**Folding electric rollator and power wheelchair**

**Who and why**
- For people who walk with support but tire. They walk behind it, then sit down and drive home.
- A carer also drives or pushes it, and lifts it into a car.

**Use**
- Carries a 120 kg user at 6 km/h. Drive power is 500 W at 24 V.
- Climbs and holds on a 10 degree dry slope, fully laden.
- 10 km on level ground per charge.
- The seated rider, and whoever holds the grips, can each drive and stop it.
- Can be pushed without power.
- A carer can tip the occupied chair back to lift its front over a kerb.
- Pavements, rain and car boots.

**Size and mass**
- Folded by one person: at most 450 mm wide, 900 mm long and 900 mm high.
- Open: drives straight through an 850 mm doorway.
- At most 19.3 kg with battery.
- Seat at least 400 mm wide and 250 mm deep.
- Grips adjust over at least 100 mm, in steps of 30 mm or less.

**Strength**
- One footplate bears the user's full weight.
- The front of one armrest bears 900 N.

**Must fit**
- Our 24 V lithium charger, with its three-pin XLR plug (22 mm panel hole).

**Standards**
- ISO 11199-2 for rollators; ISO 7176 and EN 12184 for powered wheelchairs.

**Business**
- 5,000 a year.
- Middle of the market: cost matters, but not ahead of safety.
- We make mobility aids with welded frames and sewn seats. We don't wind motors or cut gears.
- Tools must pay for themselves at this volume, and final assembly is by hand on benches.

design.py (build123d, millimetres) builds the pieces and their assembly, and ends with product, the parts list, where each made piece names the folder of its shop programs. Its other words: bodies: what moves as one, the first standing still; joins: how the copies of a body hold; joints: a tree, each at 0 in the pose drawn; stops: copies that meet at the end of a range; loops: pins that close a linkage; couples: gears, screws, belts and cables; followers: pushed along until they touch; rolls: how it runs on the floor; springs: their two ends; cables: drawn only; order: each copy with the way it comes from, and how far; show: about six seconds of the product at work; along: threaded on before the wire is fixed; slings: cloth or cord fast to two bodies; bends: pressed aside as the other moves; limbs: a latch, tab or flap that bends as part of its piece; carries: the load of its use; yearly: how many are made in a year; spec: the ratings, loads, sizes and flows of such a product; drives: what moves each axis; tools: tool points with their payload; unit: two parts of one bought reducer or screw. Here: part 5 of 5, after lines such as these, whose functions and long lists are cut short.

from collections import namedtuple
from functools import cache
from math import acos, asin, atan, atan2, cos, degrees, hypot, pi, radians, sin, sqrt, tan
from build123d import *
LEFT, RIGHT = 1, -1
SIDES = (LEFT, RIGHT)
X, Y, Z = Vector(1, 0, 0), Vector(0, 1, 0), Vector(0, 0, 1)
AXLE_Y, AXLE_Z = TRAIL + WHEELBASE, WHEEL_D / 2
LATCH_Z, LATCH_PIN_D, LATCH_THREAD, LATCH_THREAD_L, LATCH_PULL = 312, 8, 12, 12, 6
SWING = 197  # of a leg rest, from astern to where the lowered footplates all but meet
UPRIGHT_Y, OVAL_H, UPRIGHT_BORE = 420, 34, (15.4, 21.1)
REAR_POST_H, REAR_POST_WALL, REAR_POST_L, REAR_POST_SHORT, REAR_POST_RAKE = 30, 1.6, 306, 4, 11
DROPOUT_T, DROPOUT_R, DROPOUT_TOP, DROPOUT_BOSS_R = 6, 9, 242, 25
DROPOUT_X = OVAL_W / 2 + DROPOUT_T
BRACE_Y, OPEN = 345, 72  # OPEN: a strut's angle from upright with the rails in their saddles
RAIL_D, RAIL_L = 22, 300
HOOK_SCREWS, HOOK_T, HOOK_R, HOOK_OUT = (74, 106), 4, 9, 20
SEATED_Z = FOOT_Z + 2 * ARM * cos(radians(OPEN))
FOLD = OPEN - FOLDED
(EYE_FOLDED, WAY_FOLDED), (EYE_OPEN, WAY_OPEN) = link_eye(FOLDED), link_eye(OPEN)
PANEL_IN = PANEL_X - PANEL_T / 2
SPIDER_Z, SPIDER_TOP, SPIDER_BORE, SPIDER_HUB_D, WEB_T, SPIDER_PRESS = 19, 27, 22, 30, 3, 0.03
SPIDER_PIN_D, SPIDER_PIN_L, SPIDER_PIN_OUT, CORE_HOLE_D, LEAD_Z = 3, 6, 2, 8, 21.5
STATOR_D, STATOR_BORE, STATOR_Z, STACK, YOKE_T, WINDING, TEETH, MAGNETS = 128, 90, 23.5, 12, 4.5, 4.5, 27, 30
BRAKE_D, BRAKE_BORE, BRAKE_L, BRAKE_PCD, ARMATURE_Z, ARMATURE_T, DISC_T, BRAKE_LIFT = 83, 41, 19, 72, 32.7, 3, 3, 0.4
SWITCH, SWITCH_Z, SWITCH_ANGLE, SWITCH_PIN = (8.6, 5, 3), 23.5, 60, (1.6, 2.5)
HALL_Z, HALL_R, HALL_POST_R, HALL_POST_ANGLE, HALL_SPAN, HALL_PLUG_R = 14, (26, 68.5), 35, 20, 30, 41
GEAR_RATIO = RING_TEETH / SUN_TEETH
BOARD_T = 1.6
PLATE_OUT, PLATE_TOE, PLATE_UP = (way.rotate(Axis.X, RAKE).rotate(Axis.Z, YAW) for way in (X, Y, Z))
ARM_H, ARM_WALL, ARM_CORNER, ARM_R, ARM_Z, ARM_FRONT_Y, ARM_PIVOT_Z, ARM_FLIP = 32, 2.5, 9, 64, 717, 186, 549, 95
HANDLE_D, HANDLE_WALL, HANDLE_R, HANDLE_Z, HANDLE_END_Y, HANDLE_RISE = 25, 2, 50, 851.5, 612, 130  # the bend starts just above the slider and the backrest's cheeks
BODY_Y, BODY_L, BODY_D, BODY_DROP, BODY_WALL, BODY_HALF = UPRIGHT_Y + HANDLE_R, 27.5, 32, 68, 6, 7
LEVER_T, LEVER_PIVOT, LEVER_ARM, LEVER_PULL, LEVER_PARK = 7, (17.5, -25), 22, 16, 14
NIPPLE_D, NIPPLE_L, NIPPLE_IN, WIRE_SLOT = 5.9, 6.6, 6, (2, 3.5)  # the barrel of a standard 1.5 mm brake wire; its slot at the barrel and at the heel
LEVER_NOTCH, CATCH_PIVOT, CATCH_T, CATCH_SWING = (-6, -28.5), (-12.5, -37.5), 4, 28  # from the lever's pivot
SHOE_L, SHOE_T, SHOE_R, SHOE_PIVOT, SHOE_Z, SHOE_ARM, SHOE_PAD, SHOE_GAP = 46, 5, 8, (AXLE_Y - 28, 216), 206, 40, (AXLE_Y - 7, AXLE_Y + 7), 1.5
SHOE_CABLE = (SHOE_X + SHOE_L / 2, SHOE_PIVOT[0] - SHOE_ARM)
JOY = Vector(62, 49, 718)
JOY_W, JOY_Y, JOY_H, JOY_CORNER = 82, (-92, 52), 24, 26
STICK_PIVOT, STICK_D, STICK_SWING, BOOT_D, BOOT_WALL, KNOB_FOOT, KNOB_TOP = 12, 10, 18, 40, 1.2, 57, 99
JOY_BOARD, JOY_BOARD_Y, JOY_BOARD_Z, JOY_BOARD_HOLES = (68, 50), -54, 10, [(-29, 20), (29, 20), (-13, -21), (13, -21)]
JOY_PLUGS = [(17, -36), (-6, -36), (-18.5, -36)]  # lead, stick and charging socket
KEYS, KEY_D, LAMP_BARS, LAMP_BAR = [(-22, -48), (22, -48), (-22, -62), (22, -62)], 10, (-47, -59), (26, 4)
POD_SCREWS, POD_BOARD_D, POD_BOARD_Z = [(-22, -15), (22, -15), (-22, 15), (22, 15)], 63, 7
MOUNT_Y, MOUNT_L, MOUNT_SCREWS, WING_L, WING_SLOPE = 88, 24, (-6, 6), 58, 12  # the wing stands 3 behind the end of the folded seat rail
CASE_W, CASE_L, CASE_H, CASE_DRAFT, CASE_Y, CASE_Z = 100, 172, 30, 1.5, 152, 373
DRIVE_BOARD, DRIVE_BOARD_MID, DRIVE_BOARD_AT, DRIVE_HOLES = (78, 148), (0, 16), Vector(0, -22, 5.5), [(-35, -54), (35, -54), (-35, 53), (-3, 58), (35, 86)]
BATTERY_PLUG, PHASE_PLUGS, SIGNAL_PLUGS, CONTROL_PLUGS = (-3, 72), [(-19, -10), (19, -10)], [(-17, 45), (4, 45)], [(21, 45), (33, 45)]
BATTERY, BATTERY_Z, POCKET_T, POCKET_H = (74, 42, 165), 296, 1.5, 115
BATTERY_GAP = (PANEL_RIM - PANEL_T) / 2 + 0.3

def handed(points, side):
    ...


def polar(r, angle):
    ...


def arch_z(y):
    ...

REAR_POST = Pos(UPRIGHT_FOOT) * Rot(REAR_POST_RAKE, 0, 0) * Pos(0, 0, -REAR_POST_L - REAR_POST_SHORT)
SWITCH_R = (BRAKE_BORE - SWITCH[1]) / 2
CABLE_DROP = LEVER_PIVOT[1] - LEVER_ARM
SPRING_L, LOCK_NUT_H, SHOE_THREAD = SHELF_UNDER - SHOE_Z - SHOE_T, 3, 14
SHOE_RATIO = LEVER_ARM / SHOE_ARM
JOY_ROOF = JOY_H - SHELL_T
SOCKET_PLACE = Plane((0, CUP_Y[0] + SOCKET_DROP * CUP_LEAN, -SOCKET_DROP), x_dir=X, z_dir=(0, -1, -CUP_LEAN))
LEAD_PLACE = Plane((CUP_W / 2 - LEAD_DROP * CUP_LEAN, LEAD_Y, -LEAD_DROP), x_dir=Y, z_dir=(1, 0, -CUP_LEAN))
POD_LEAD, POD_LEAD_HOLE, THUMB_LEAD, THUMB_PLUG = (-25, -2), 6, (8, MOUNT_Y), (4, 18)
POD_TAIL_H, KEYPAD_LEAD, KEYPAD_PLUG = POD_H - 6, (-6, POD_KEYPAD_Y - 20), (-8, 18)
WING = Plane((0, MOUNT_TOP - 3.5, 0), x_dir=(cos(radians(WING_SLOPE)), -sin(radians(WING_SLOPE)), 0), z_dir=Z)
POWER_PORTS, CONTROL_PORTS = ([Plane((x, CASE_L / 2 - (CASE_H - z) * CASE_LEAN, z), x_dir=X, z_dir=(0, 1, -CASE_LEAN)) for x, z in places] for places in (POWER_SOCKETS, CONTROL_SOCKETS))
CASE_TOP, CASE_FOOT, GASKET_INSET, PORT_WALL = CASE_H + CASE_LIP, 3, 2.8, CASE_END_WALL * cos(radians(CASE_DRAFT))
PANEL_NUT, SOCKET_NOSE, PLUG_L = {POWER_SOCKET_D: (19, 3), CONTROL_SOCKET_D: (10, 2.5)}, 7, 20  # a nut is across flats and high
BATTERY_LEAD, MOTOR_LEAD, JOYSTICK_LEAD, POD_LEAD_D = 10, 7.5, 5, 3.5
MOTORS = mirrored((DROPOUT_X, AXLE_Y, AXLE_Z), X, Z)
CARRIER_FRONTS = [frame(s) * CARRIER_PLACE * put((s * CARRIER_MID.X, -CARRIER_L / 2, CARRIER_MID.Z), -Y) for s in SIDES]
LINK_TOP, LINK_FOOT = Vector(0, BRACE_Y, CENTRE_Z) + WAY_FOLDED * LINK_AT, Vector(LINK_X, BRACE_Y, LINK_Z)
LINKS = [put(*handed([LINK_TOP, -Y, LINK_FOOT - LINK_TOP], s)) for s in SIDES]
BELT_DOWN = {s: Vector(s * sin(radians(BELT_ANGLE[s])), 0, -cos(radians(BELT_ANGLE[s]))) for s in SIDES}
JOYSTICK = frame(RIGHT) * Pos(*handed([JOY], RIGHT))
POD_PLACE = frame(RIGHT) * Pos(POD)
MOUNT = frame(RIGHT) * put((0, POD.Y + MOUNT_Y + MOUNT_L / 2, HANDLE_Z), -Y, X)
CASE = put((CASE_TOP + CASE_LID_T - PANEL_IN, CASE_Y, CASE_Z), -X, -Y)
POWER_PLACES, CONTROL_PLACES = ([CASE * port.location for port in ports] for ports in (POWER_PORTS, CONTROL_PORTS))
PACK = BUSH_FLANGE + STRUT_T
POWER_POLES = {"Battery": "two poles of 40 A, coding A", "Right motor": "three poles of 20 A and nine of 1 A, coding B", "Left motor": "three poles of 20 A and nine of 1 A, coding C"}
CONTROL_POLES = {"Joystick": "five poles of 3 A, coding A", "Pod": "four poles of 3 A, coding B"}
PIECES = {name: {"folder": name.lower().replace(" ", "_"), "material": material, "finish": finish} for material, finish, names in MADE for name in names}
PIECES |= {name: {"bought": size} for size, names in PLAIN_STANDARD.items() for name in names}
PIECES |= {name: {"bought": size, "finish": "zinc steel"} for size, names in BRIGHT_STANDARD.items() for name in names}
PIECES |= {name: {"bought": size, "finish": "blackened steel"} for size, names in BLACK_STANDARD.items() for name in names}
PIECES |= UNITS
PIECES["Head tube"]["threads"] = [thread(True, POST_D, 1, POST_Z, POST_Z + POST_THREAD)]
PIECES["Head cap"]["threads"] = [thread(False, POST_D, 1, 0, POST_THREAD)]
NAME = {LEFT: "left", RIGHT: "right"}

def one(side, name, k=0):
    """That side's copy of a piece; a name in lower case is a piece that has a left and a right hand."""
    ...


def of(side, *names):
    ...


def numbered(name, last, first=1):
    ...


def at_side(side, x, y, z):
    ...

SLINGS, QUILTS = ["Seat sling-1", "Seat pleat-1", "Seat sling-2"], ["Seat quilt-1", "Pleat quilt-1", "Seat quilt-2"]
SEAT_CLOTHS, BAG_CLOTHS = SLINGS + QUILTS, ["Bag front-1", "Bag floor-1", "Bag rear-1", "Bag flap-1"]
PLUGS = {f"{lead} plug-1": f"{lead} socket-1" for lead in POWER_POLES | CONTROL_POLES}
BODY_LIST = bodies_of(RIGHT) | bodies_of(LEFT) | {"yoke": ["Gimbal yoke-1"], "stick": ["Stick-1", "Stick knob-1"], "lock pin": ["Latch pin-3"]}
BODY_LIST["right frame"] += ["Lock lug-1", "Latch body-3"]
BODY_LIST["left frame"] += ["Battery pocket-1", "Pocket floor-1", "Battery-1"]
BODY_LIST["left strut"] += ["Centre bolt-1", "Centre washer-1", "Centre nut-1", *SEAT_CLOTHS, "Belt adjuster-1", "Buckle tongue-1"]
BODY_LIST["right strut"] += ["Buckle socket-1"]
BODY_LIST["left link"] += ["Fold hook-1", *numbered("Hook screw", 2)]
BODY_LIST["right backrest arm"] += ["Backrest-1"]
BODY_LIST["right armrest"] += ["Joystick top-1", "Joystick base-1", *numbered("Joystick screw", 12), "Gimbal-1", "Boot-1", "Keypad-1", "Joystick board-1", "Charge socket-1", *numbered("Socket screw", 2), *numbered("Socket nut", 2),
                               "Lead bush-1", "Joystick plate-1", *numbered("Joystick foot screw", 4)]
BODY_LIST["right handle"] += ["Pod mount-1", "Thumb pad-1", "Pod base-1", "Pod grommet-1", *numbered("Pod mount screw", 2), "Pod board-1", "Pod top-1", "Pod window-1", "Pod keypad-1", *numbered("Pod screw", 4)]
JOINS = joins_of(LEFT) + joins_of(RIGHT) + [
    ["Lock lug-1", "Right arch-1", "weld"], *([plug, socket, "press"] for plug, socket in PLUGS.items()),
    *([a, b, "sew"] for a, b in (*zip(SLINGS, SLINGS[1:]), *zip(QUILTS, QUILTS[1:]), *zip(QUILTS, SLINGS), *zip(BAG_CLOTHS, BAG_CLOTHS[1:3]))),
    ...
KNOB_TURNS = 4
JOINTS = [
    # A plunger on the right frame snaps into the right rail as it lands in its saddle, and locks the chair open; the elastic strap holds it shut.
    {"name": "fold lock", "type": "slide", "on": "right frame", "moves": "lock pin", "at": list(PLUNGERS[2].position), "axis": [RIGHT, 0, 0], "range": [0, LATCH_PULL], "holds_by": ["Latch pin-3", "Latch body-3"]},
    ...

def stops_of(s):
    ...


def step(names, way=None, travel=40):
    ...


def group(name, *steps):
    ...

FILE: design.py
def frame_steps(s):
    out, first, second = s * X, lambda name: one(s, name), lambda name: one(s, name, 1)
    return [
        step(first("Head tube")), step(first("Lower tube"), Y), step(first("Rear post"), Y), step(first("arch"), Z, 60), step(first("Upright"), Z), step(first("dropout"), out - Z, 60), step(first("Shoe ear"), -Z),
        *(step(one(s, name, k), way) for name in ("Head gusset", "Upright gusset") for k, way in enumerate((-X, X))),
        step(of(s, "Lug"), -out), step(first("Saddle pad"), -out), *([step("Lock lug-1", -out), step(["Latch body-3", "Latch pin-3"], out)] if s == RIGHT else []), step(first("Saddle"), -out), step(of(s, "Saddle screw"), -out),
        step(of(s, "Fold stop"), -out), step(first("Link"), -out), step(first("Saddle bolt"), Y, 80), step(first("Saddle nut"), -Y),
        *([step("Fold hook-1", Y), step(numbered("Hook screw", 2), Y)] if s == LEFT else []), step(first("Tipping step"), -out), step(of(s, "Step bolt"), out), step(of(s, "Step nut"), -out),
        step(first("bracket"), Z, 230), step(first("Bracket bolt"), -out, 50), step(first("Bracket nut"), out, 12), step(first("Rest screw"), -Y),
        step(first("Height collar"), Z, 60), step(first("Bag carrier"), -out), step(of(s, "Carrier bolt"), -out, 40), step(of(s, "Carrier nut"), out),
        *(step(first(name), Plane(CARRIER_FRONTS[0]).z_dir, travel) for name, travel in (("Carrier cap", 6), ("Carrier screw", 15))),
        step(first("Brake shoe"), -Z), step(of(s, "Shoe washer"), -Z), step(first("Shoe bolt"), out, 80), step(first("Shoe nut"), -out), step(first("Shoe spring"), out, 50), step(first("Wire nipple"), -Z),
        step(first("Adjuster nut"), Z, 20), step(first("Shoe adjuster"), Z, 20)]


def bench_steps(s):
    """What is built aside for one side."""
    n, out, first, second = NAME[s], s * X, lambda name: one(s, name), lambda name: one(s, name, 1)
    ring = lambda name, k=0: [one(s, f"{name} inner ring", k), one(s, f"{name} outer ring", k)]
    (lean, plate_out, toe, plate_up), gap = handed([WAY_FOLDED, PLATE_OUT, PLATE_TOE, PLATE_UP], s), s * Y
    return [
        group(f"{n} strut", step(first("Strut")), step(first("Seat rail"), lean), step(first("Foot sleeve"), -lean), step(first("Pivot bush"), -gap), step(second("Pivot bush"), gap), step(first("Centre bush"), gap),
              step(first("Tube plug"), -gap), step(second("Tube plug"), gap)),
        group(f"{n} caster wheel", step(first("Caster rim")), {"put": [first("Caster tyre")], "in_place": "poured"}, step(ring("Caster"), out), step(first("Hub spacer"), -out), step(ring("Caster", 1), -out)),
        group(f"{n} caster", step(first("Fork")), step(first("Stem"), -Z, 125), *(step(names, Z, 120) for names in (first("Stem collar"), first("Head cap"), ring("Swivel"), ring("Swivel", 1), of(s, "Stem spacer", "Race spacer"))),
              step(ring("Swivel", 2), Z), step(first("Stem washer"), Z), step(first("Stem nut"), Z), step(f"@{n} caster wheel", -Z, 200), step(of(s, "Axle spacer"), -Z, 150), step(first("Caster bolt"), out, 90),
              step(first("Caster nut"), -out), step(first("Nut cap"), -out)),
        group(f"{n} leg rest", step(first("Hanger hub")), step(first("Latch pad"), Y), step(first("hanger"), Y), step(first("Hinge block"), -plate_up), step(first("Swing bush"), -Z), step(second("Swing bush"), Z), step(first("footplate"), plate_out),
              step(first("Footplate label"), -plate_out, 10), step(first("Footplate bolt"), toe, 70), step(first("Footplate nut"), -toe, 20)),
        group(f"{n} drum", step(first("Motor shell")), step(first("Drive tyre"), out, 60), step(ring("Shell"), -out, 70)),
        group(f"{n} cover", step(first("Motor cover")), step(ring("Cover"), out), step(first("Lip seal"), -out)),
        group(f"{n} spider", step(first("Stator spider")), step(second("Spider pin"), -Z, 15), step(first("Stator"), out)),
        group(f"{n} rotor", step(first("Rotor bell")), step(first("Magnet ring"), -out), step(ring("Rotor"), out), step(ring("Rotor", 1), out), step(first("Sun gear"), out), step(of(s, "Sun screw"), -out)),
        group(f"{n} motor", step(first("Motor axle")), step(first("Core bush"), Z), step(first("Spider pin"), -Z), step(f"@{n} spider", out, 60),
              {"put": [first("Release pin")], "path": [[0, 25, 0], list(out * 45)]}, step(first("Release rod"), out, 50),
              step(of(s, "Holding brake", "Brake armature", "Brake disc", "Brake switch", "Switch plunger"), out, 55) | {"turn": {"at": [0, AXLE_Y, AXLE_Z], "axis": [1, 0, 0], "angle": 90}}, step(of(s, "Brake screw"), -out),
              step(first("Hall board"), -out), step(of(s, "Hall screw"), -out), step(f"@{n} rotor", out, 60), step(first("Ring gear"), out), step(first("Planet carrier"), out), step(first("Wave washer"), out),
              step(f"@{n} drum", out, 70), step(of(s, "Gear screw"), out), step(f"@{n} cover", -out, 50), step(of(s, "Cover screw"), -out), step(first("Freewheel knob"), out), step(first("Torque arm"), -out)),
        group(f"{n} lever", step(first("Brake lever")), step(first("Lever nipple"), X, 10)),
        group(f"{n} handle", step(first("Handle")), step(first("Handle slider"), -Z, 70), step(first("Backrest cheek"), -out), step(second("Backrest cheek"), out), step(first("Backrest arm"), -out),
              step(first("Backrest peg"), -out), step(first("Backrest washer"), -out), step(first("Backrest pin"), -out, 60), step(first("Backrest screw"), out), step(first("Lever body"), Y, 170),
              step(first("Lever body screw"), -out), step(second("Lever body screw"), out), step(first("Lever adjuster"), -Y, 15), *([step("Pod mount-1", Y, 140), step("Thumb pad-1", Z)] if s == RIGHT else []), step(first("Grip"), Y, 110),
              step(f"@{n} lever", Y - Z, 60), step(first("Parking catch"), -Z), step(of(s, "Lever bolt"), out), step(of(s, "Lever nut"), -out)),
        group(f"{n} tray", step(first("Armrest tray")), step(of(s, "Tray insert"), -Z), step(first("Armrest cushion"), Z)),
        group(f"{n} armrest", step(first("Armrest post")), step(first("Post plug"), -Z), step(second("Post plug"), -Y), step(f"@{n} tray", Z), step(of(s, "Tray screw"), -Z, 55)),
    ]


def fitting_steps(s):
    n, out, first = NAME[s], s * X, lambda name: one(s, name)
    return [
        step(f"@{n} leg rest", -Z, 110), step(first("Swing stop"), Y, 18), step(f"@{n} caster", -Z, 120), step(of(s, "Latch body", "Latch pin"), Y, 20),
        step(f"@{n} motor", out, 90), step(first("Torque screw"), -out), step(first("Axle washer"), -out), step(first("Axle nut"), -out),
        step(f"@{n} handle", Z, 200), step(first("Keeper screw"), out), step(first("Height knob"), -out),
        step(f"@{n} armrest", Z, 90), step(first("Armrest nut"), Y), step(first("Armrest bolt"), out, 50)]


def brace_steps(s):
    return [step(one(s, "Foot bolt"), -Y, 120), step(one(s, "Foot nut"), Y), step(of(s, "Link washer"), s * X), step(one(s, "Link bolt"), s * Y, 50), step(one(s, "Link nut"), -s * Y, 15)]

def seat_steps(s):
    lift = Vector(-s * sin(radians(FOLD)), 0, cos(radians(FOLD)))
    return [step(of(s, "Batten"), -Y, RAIL_L + 10), step(of(s, "Seat washer"), lift, 10), step(of(s, "Seat screw"), lift, 22), step(one(s, "Belt"), BELT_DOWN[s], 16), step(one(s, "Belt plate"), Y.cross(BELT_DOWN[s]) * -s, 45),
            *(step(of(s, name), BELT_DOWN[s], 18) for name in ("Cloth washer", "Cloth screw")), step(one(s, "Belt tail"), Y)]


POWER_WAY = Plane(POWER_PLACES[0]).z_dir
ORDER = [
    *bench_steps(RIGHT), *bench_steps(LEFT),
    *(group(f"{NAME[s]} side", *frame_steps(s), *fitting_steps(s)) for s in SIDES),
    group("brace", step("@left strut"), step("@right strut", Y, 320), step("Centre bolt-1", -Y, 70), step("Centre washer-1", Y), step("Centre nut-1", Y),
          *(step(cloth, Z, 260) for cloths in (SLINGS, QUILTS) for cloth in (cloths[0], cloths[2], cloths[1])), *seat_steps(LEFT), *seat_steps(RIGHT),
          step("Belt adjuster-1", -Y), step("Buckle tongue-1", -Z, 60), step("Buckle socket-1", -Z, 60)),
    group("drive box", step("Drive case-1"), step([f"{lead} socket-1" for lead in POWER_POLES], -POWER_WAY, 15), {"put": [f"{lead} socket-1" for lead in CONTROL_POLES], "path": [list(POWER_WAY * -11.5), [-40, 0, 0]]},
          *(step(names, POWER_WAY, 15) for names in (numbered("Power socket nut", 3), numbered("Control socket nut", 2))),
          step("Heat pad-1", -X), step("Drive board-1", -X), step(numbered("Drive board screw", len(DRIVE_HOLES)), -X), step("Case gasket-1", -X), step("Case lid-1", -X)),
    group("bag", step("Bag panel-1"), step("Battery pocket-1", -X), step("Pocket floor-1", -X), *(step(cloth, -X) for cloth in BAG_CLOTHS), step("Bag panel-2", -X),
          {"put": ["@drive box"], "path": [[4, 0, 0], [0, 0, 220]]}, step(numbered("Case screw", 4), -X)),
    group("joystick base", step("Joystick base-1"), step("Charge socket-1", SOCKET_PLACE.z_dir), step(numbered("Socket screw", 2), SOCKET_PLACE.z_dir),
          step(numbered("Socket nut", 2), -SOCKET_PLACE.z_dir, 12), step("Lead bush-1", LEAD_PLACE.z_dir)),
    group("joystick", step("Joystick top-1"), step("Keypad-1", -Z), step("Joystick board-1", -Z), step(numbered("Joystick screw", 12, 9), -Z), step("Boot-1", -Z, 70), step(["Gimbal-1", "Gimbal yoke-1", "Stick-1"], -Z, 110),
          step(numbered("Joystick screw", 8, 5), -Z), step("Stick knob-1", Z, 50), step("@joystick base", -Z), step(numbered("Joystick screw", 4), -Z), step("Joystick plate-1", -Z), step(numbered("Joystick foot screw", 4), -Z)),
    # The folded seat rail would bar two of the pod's screws, so the pod is closed before the brace goes in
    step("@right side"), step("Pod base-1", Z), step("Pod grommet-1", -Z, 10), step(numbered("Pod mount screw", 2), Z), step("Pod board-1", Z), step("Pod top-1", Z), step(["Pod window-1", "Pod keypad-1"], Z),
    step(numbered("Pod screw", 4), -Z, 20),
    step("@brace", X, 150), *brace_steps(RIGHT), step("@bag", X, 150), step(of(RIGHT, "Panel screw"), X, 12),
    step("@left side", X, 150), step(of(LEFT, "Panel screw"), -X, 12), *brace_steps(LEFT),
    step("Backrest-1", Y, 120), *(step(of(s, name), -s * X, 20) for s in SIDES for name in ("Band washer", "Band screw")),
    step("@joystick", -Y, 140), step(numbered("Stud screw", 4), -Z),
    step(list(PLUGS), POWER_WAY, 12),
    {"put": ["Battery-1"], "path": [[0, 0, 201], [8, 0, 6], [0, -250, 0]]},
]


def cable(d, *corners, radius=None, finish="black rubber"):
    """Straight runs between corners (body, x, y, z), each corner rounded."""
    points = [Vector(*c[1:]) for c in corners]
    legs = [b - a for a, b in zip(points, points[1:])]
    wanted = [0, *((radius or 4 * d) * tan(radians(a.get_angle(b)) / 2) for a, b in zip(legs, legs[1:])), 0]
    through = [[corners[0][0], points[0], legs[0]]]
    for k in range(1, len(legs)):
        cut = wanted[k] * min(1, *(0.95 * legs[j].length / (wanted[j] + wanted[j + 1]) for j in (k - 1, k)))
        through += [[corners[k][0], points[k] + j * cut * leg.normalized(), leg] for j, leg in ((-1, legs[k - 1]), (1, legs[k]))]
    through.append([corners[-1][0], points[-1], legs[-1]])
    return {"d": d, "finish": finish, "through": [[body, list(at), list(way.normalized())] for body, at, way in through]}


def on(body, place, *points):
    return [(body, *(place * Pos(*p)).position) for p in points]


def on_side(s, body, *points):
    return [(f"{NAME[s]} {body}", *at_side(s, *p)) for p in points]


def from_plug(place, top):
    """Up from the mouth of a plug on the drive box."""
    return on("right frame", place, (0, 0, SOCKET_NOSE + PLUG_L - 6), (0, 0, top - place.position.Z))


def in_box(d, port, *points, beside=0, finish="grey rubber"):
    """From the back of a socket to its plug on the drive board."""
    return cable(d, *on("right frame", CASE * port.location, (beside, 0, -PORT_WALL - 6), (beside, 0, -PORT_WALL - 11)), *on("right frame", CASE * Pos(DRIVE_BOARD_AT), *points), radius=3 * d, finish=finish)


def box_leads():
    low, high, (x, y) = BOARD_T + 3.5, CASE_H - DRIVE_BOARD_AT.Z - 0.5, BATTERY_PLUG
    battery = [in_box(3.6, POWER_PORTS[0], (x - 39 + 2 * j, y + 3.6 * j, low + 1), (x - 17, y + 3.6 * j, low + 1), beside=2 * j, finish=f"{colour} rubber") for j, colour in ((1, "red"), (-1, "black"))]
    phases = [in_box(2.4, port, (port.origin.X + 3.5 * k, 82, high), (px + 3.5 * k, 28, high), (px + 3.5 * k, 22, low), (px + 3.5 * k, py + 13, low), beside=3.5 * k, finish="yellow rubber")
              for port, (px, py) in zip(POWER_PORTS[1:], PHASE_PLUGS) for k in (-1, 0, 1)]
    signals = [in_box(2, port, (port.origin.X + 6 - 9 * (k > 1), 82, high), (*header, high), (*header, low + 2))
               for k, (port, header) in enumerate(zip(POWER_PORTS[1:] + CONTROL_PORTS, SIGNAL_PLUGS + CONTROL_PLUGS))]
    return battery + phases + signals


def down_to_motor(s):
    """Down the front of the rear post, and into the hollow axle."""
    ahead = [tuple((REAR_POST * Pos(-3, -REAR_POST_H / 2 - 5, z)).position) for z in (REAR_POST_L - 150, 5)]
    return on_side(s, "frame", *ahead, (-48, AXLE_Y - 80, AXLE_Z), (-48, AXLE_Y, AXLE_Z), (DROPOUT_X + 9, AXLE_Y, AXLE_Z))


def motor_cores(s, place):
    """Out of the axle and through a window of the spider: three phases to the windings, and one bundle each to the Hall board and the brake, whose switch has a pair of its own."""
    body, under = f"{NAME[s]} frame", SPIDER_Z - 1.7
    leave = lambda k: [(-v, u, z) for u, v in [polar(2.15, 72 * k - 90)] for z in (9, LEAD_Z + v)]
    phases = [cable(2.4, *on(body, place, *leave(k), (20, 2.6 * k, LEAD_Z - 1), (27, 2.6 * k - 3, under), (*polar(36, 4.4 * k - 40), under), (*polar(53, 360 / TEETH * k - 40), under), (*polar(57, 360 / TEETH * k - 40), SPIDER_Z)),
                    radius=7.5, finish="yellow rubber") for k in (-1, 0, 1)]
    return [*phases, cable(2, *on(body, place, *leave(2), (21, 3, LEAD_Z + 1), (29, 3, under), (HALL_PLUG_R, 0, under)), radius=6, finish="blue rubber"),
            cable(2, *on(body, place, *leave(3), (18, -1.3, LEAD_Z + 1.7), (BRAKE_BORE / 2, -1.3, LEAD_Z + 1.7)), radius=6, finish="red rubber"),
            cable(1.4, *on(body, place, (BRAKE_BORE / 2, 1, SWITCH_Z + 1.5), *((*polar(SWITCH_R, angle), SWITCH_Z + 1.5) for angle in (20, SWITCH_ANGLE - 13))), finish="white rubber")]


def bowden(s):
    z, (x, y) = HANDLE_Z + CABLE_DROP, SHOE_CABLE
    bow = on_side(s, "handle", (0, BODY_Y - 25, z), (0, BODY_Y - 25, 755), (6, UPRIGHT_Y + 220, 670)) + on_side(s, "frame", (6, UPRIGHT_Y + 220, 540), (28, y + 5, 490), (x, y, 305))
    sheath = on_side(s, "handle", (0, BODY_Y - 3, z)) + bow + on_side(s, "frame", (x, y, DROPOUT_TOP + LOCK_NUT_H + 3))
    wire = on_side(s, "lever", (0, BODY_Y + BODY_WALL + NIPPLE_IN, z)) + bow + on_side(s, "shoe", (x, y, SHOE_Z - 5))
    return [cable(5, *sheath, radius=22), cable(1.5, *wire, radius=22, finish="steel")]


def under_arch(place, x, top, last):
    """From the drive box, back along the underside of the right arch, and up behind the armrest bracket's web."""
    below, rising = [(x, y, arch_z(y) - 17) for y in (200, UPRIGHT_Y - 75)], [(28 + x, UPRIGHT_Y + 14, z) for z in (485, last)]
    return from_plug(place, top) + on_side(RIGHT, "frame", (x - 20, place.position.Y, top), *below, (24 + x, UPRIGHT_Y - 45, arch_z(UPRIGHT_Y - 45) - 17), *rising)


BEHIND, PAST_LUGS, BATTERY_X, LOOP_X, LOOP_Y = BRACE_Y + PACK + 5, BRACE_Y + 85, PANEL_IN - BATTERY_GAP - BATTERY[1] / 2, 32, 250
CHAIR, JOY_OUT = Pos(0, 0, 0), JOYSTICK * LEAD_PLACE.location
STRAP_ENDS = [(LINKS[1] * Pos(x, 0, 0)).position for x in HOOK_SCREWS]
THROAT = (LINKS[0] * Pos(HOOK_SCREWS[1] - 2, HOOK_OUT, 0)).position
# Cable ties hold the leads to the tubes, and the handle's lead and the Bowden cables hang in bows that give the handles their rise
CABLES = [
    cable(BATTERY_LEAD, *on("left frame", CHAIR, (BATTERY_X, CASE_Y, BATTERY_Z + BATTERY[2] + 8), (BATTERY_X, CASE_Y, 505), (LOOP_X, LOOP_Y, 505), (LOOP_X, LOOP_Y, 275)),
          *on("right frame", CHAIR, (-LOOP_X, LOOP_Y, 275), (-LOOP_X, LOOP_Y, 517)), *from_plug(POWER_PLACES[0], 517)[::-1], radius=3 * BATTERY_LEAD),
    cable(MOTOR_LEAD, *from_plug(POWER_PLACES[1], 511), *on_side(RIGHT, "frame", (-20, 180, 511), (-19, 215, 352), (-3, 295, 354), (-3, UPRIGHT_Y + 5, 350)), *down_to_motor(RIGHT)[1:], radius=3 * MOTOR_LEAD),
    cable(MOTOR_LEAD, *from_plug(POWER_PLACES[2], 510), *on_side(RIGHT, "frame", (-20, 155, 510), (-32, 200, 354), (-34, PAST_LUGS, 354), (-40, PAST_LUGS, 405)),
          *on("left strut", CHAIR, (-54, BRACE_Y + 1, 405), (-26, BRACE_Y + 1, 515), (-23, BEHIND, 585), (-23, BEHIND, 636)),
          *on("right strut", CHAIR, (23, BEHIND, 636), (23, BEHIND, 530), (54, BEHIND, 402)), *on_side(LEFT, "frame", (-28, PAST_LUGS, 410), (-20, PAST_LUGS + 5, 345)), *down_to_motor(LEFT)[1:], radius=3 * MOTOR_LEAD),
    *box_leads(),
    *(core for s, place in zip(SIDES, MOTORS) for core in motor_cores(s, place)),
    cable(JOYSTICK_LEAD, *under_arch(CONTROL_PLACES[0], 3, 510, ARM_PIVOT_Z), *on_side(RIGHT, "armrest", (44, UPRIGHT_Y + 2, 660), (44, UPRIGHT_Y - 38, 702), (44, JOY.Y + 175, 702), (28, JOY.Y + 130, 698), (6, JOY.Y + 47, 690)),
          *on("right armrest", JOY_OUT, (0, 0, 33), (0, 0, -8))),
    cable(2.5, *on("right armrest", JOY_OUT, (0, 0, -8), (0, 0, -18)), *on("right armrest", JOYSTICK, (17, -30, -18), (*JOY_PLUGS[0], JOY_BOARD_Z)), finish="grey rubber"),
    cable(2, *on("right armrest", JOYSTICK, (-8, -16, -3), (*JOY_PLUGS[1], -3), (*JOY_PLUGS[1], JOY_BOARD_Z)), finish="blue rubber"),
    cable(2, *on("right armrest", JOYSTICK, (-4, -28, -20), (-4, -19, -20), (-19, -19, -14), (*JOY_PLUGS[2], -6), (*JOY_PLUGS[2], JOY_BOARD_Z)), finish="red rubber"),
    cable(POD_LEAD_D, *under_arch(CONTROL_PLACES[1], -3, 502, 600), *on_side(RIGHT, "frame", (20, UPRIGHT_Y + 135, 640)), *on_side(RIGHT, "handle", (20, UPRIGHT_Y + 135, 750), (19, BODY_Y - 24, 800)),
          *on("right handle", POD_PLACE, (*POD_LEAD, -30), (*POD_LEAD, POD_BOARD_Z))),
    # The thumb pad's lead lies on the wing, clear of the folded seat rail
    cable(2, *on("right handle", MOUNT * WING.location, (WING_L - 21, 3.5, MOUNT_L / 2)),
          *on("right handle", POD_PLACE, (*THUMB_LEAD, -2.7), (*THUMB_LEAD, POD_BOARD_Z + 4), (THUMB_LEAD[0], MOUNT_Y - 24, POD_BOARD_Z + 4), (*THUMB_PLUG, POD_BOARD_Z + 9), (*THUMB_PLUG, POD_BOARD_Z + BOARD_T)), radius=6),
    cable(0.5, *on("right handle", POD_PLACE, (*KEYPAD_LEAD, POD_TAIL_H), (*KEYPAD_LEAD, POD_BOARD_Z + 6), (*KEYPAD_PLUG, POD_BOARD_Z + 8), (*KEYPAD_PLUG, POD_BOARD_Z + BOARD_T)), finish="grey rubber"),
    *bowden(LEFT), *bowden(RIGHT),
    # The elastic strap is knotted behind the two holes of the right link; it is taken off its hook before the chair is opened.
    cable(3, *on("right link", CHAIR, STRAP_ENDS[0] - Y * 3, STRAP_ENDS[0] + Y * 35, THROAT + Y * 35, THROAT - Y * 8, THROAT - Y * 8 - Z * 17, THROAT + Y * 35 - Z * 17, STRAP_ENDS[1] + Y * 35, STRAP_ENDS[1] - Y * 3)),
]


def both(joint, value):
    return {f"{NAME[s]} {joint}": value for s in SIDES}


SHOW = [({"fold lock": LATCH_PULL}, 0.1), ({"fold": FOLD}, 0.8), ({"fold lock": 0} | both("latch", LATCH_PULL), 0.1), (both("leg rest", SWING), 0.8), (both("latch", 0) | both("footplate", 90), 0.5), ({"stick forward": STICK_SWING}, 0.2), ({"roll": 900}, 1.8),
        ({"stick forward": 0, "stick sideways": STICK_SWING, "left swivel": 40, "right swivel": 30}, 0.5), ({"stick sideways": 0} | both("swivel", 0) | both("brake lever", LEVER_PULL), 0.5),
        (both("parking catch", CATCH_SWING), 0.2), (both("brake lever", LEVER_PARK) | both("armrest", ARM_FLIP) | both("height knob", 360 * KNOB_TURNS), 0.6), (both("handle", HANDLE_RISE), 0.5), (both("height knob", 0) | both("backrest", 180), 0.6)]
RIDER_KG, KEY_REACH = 120, KEY_D / 2 + 0.2

product = {
    "name": "Side-folding electric rollator and power wheelchair",
    "yearly": 5000,
    "pieces": PIECES,
    "bodies": BODY_LIST,
    "joins": JOINS,
    "joints": JOINTS,
    "loops": [{"between": [f"{NAME[s]} link", f"{NAME[s]} strut"], "at": list(handed([LINK_TOP], s)[0]), "axis": [0, 1, 0]} for s in SIDES],
    "stops": [{"joint": "fold", "at": 0, "between": ["Strut-1", "Fold stop-4"]}, {"joint": "fold", "at": FOLD, "between": ["Seat rail-1", "Saddle-1"]}, *stops_of(LEFT), *stops_of(RIGHT)],
    "couples": [{"follows": f"{NAME[s]} brake shoe", "drive": f"{NAME[s]} brake lever", "ratio": SHOE_RATIO, "cable": True} for s in SIDES]
    + [{"follows": f"{NAME[s]} rotor", "drive": f"{NAME[s]} drive", "ratio": -GEAR_RATIO, "between": of(s, "Sun gear", "Ring gear"), "unit": True} for s in SIDES],
    "followers": [{"joint": f"{NAME[s]} armature", "between": of(s, "Release rod", "Freewheel knob"), "toward": -1} for s in SIDES],
    "springs": [{"copy": one(s, "Shoe spring"), "from": [f"{NAME[s]} frame", at_side(s, *SHOE_CABLE, DROPOUT_TOP - DROPOUT_T)], "to": [f"{NAME[s]} shoe", at_side(s, *SHOE_CABLE, SHOE_Z + SHOE_T)]} for s in SIDES],
    "slings": [*([cloth, "left strut", "right strut"] for cloth in SEAT_CLOTHS), *([cloth, "right frame", "left frame"] for cloth in BAG_CLOTHS), ["Backrest-1", "right backrest arm", "left backrest arm"]],
    "limbs": [{"name": f"key {k}", "of": "Keypad-1", "box": [[x - KEY_REACH, y - KEY_REACH, JOY_BOARD_Z], [x + KEY_REACH, y + KEY_REACH, JOY_H + 3]],
               "at": list((JOYSTICK * Pos(x - KEY_REACH * x / abs(x), y, JOY_ROOF)).position), "axis": [0, x / abs(x), 0], "range": [0, 4.5]} for k, (x, y) in enumerate(KEYS, 1)],
    "bends": [["Boot-1", "Stick-1"], ["Boot-1", "Stick knob-1"]],
    "drives": [{"joint": f"{NAME[s]} drive", "by": of(s, "Stator", "Magnet ring"), "rated": 15, "peak": 24, "speed": 157 * 6, "brake": True} for s in SIDES],
    "rolls": {"along": [0, -1, 0], "wheels": [[f"{NAME[s]} {joint}", one(s, tyre)] for s in SIDES for joint, tyre in (("drive", "Drive tyre"), ("caster", "Caster tyre"))]},
    "tools": [{"on": "Seat sling-1", "at": [0, BRACE_Y, SEATED_Z], "payload_kg": RIDER_KG}],
    "carries": [{"on": numbered("Seat rail", 2), "newtons": round(RIDER_KG * 9.81)}],
    # Rails: 24 V (29.4 V full), 25 A rated and 35 A at most, from the battery's own 40 A fuse by a lead of 2 x 4 mm2, through the drive board's 40 A fuse and main relay;
    #   12 V, 0.3 A for the gate drivers, 5 V, 0.5 A for the sensors and both controls, and 3.3 V for the controller, from that board's converters.
    # Each motor (3.2 N m, 263 W from 12.2 A; limited to 17 A) has a three-phase bridge with a shunt; its holding brake (24 V, 0.4 A) has a 1 A fuse, a low-side switch and an input for its
    #   release monitor, and its Hall board three inputs and one for the thermistor that lowers the limit when the hub is hot. All run in one 7.5 mm lead through the hollow axle; the left one
    #   follows the struts round the centre bolt. Uphill the controller holds each motor to 15 A, which keeps the casters down on 12 degrees; downhill the tilt sensor has it slow the chair.
    # The joystick board takes the stick, four keys and the charging socket (29.4 V, 2 A), whose third pin bars driving, and reaches the drive board by the 5 mm lead under the right armrest.
    # The pod board takes the thumb pad and three keys, and reaches it by the 3.5 mm lead down the right handle. The tilt sensor is on the drive board. Each lead has its own coded socket on top of
    #   the drive box, and a diode in the relay's coil circuit keeps a reversed battery out.
    # Stop: the stop keys on the joystick and on the pod short the RUN line to ground, whatever any controller does. That opens the main relay and turns off the converters, the bridges and the brake
    #   switches, so that the springs apply both brakes. Through the gears they hold 16 N m a wheel, and the laden chair needs 14.7 on 12 degrees. The knob on each hub frees its brake without power.
    # Freewheel: a gate on the drive board lets the bridges and the brake switches come on only from a state in which both release monitors are closed. With a knob screwed in, a brake fuse
    #   blown or a motor unplugged, the chair doesn't drive, whatever the controller does, and the joystick's lamps flash.
    "cables": CABLES,
    "order": ORDER,
    "show": [{"move": move, "seconds": seconds} for move, seconds in SHOW],
    "spec": {"grams": 19300, "volts": 24, "watts": 500, "size": [None, None, 900]},
}
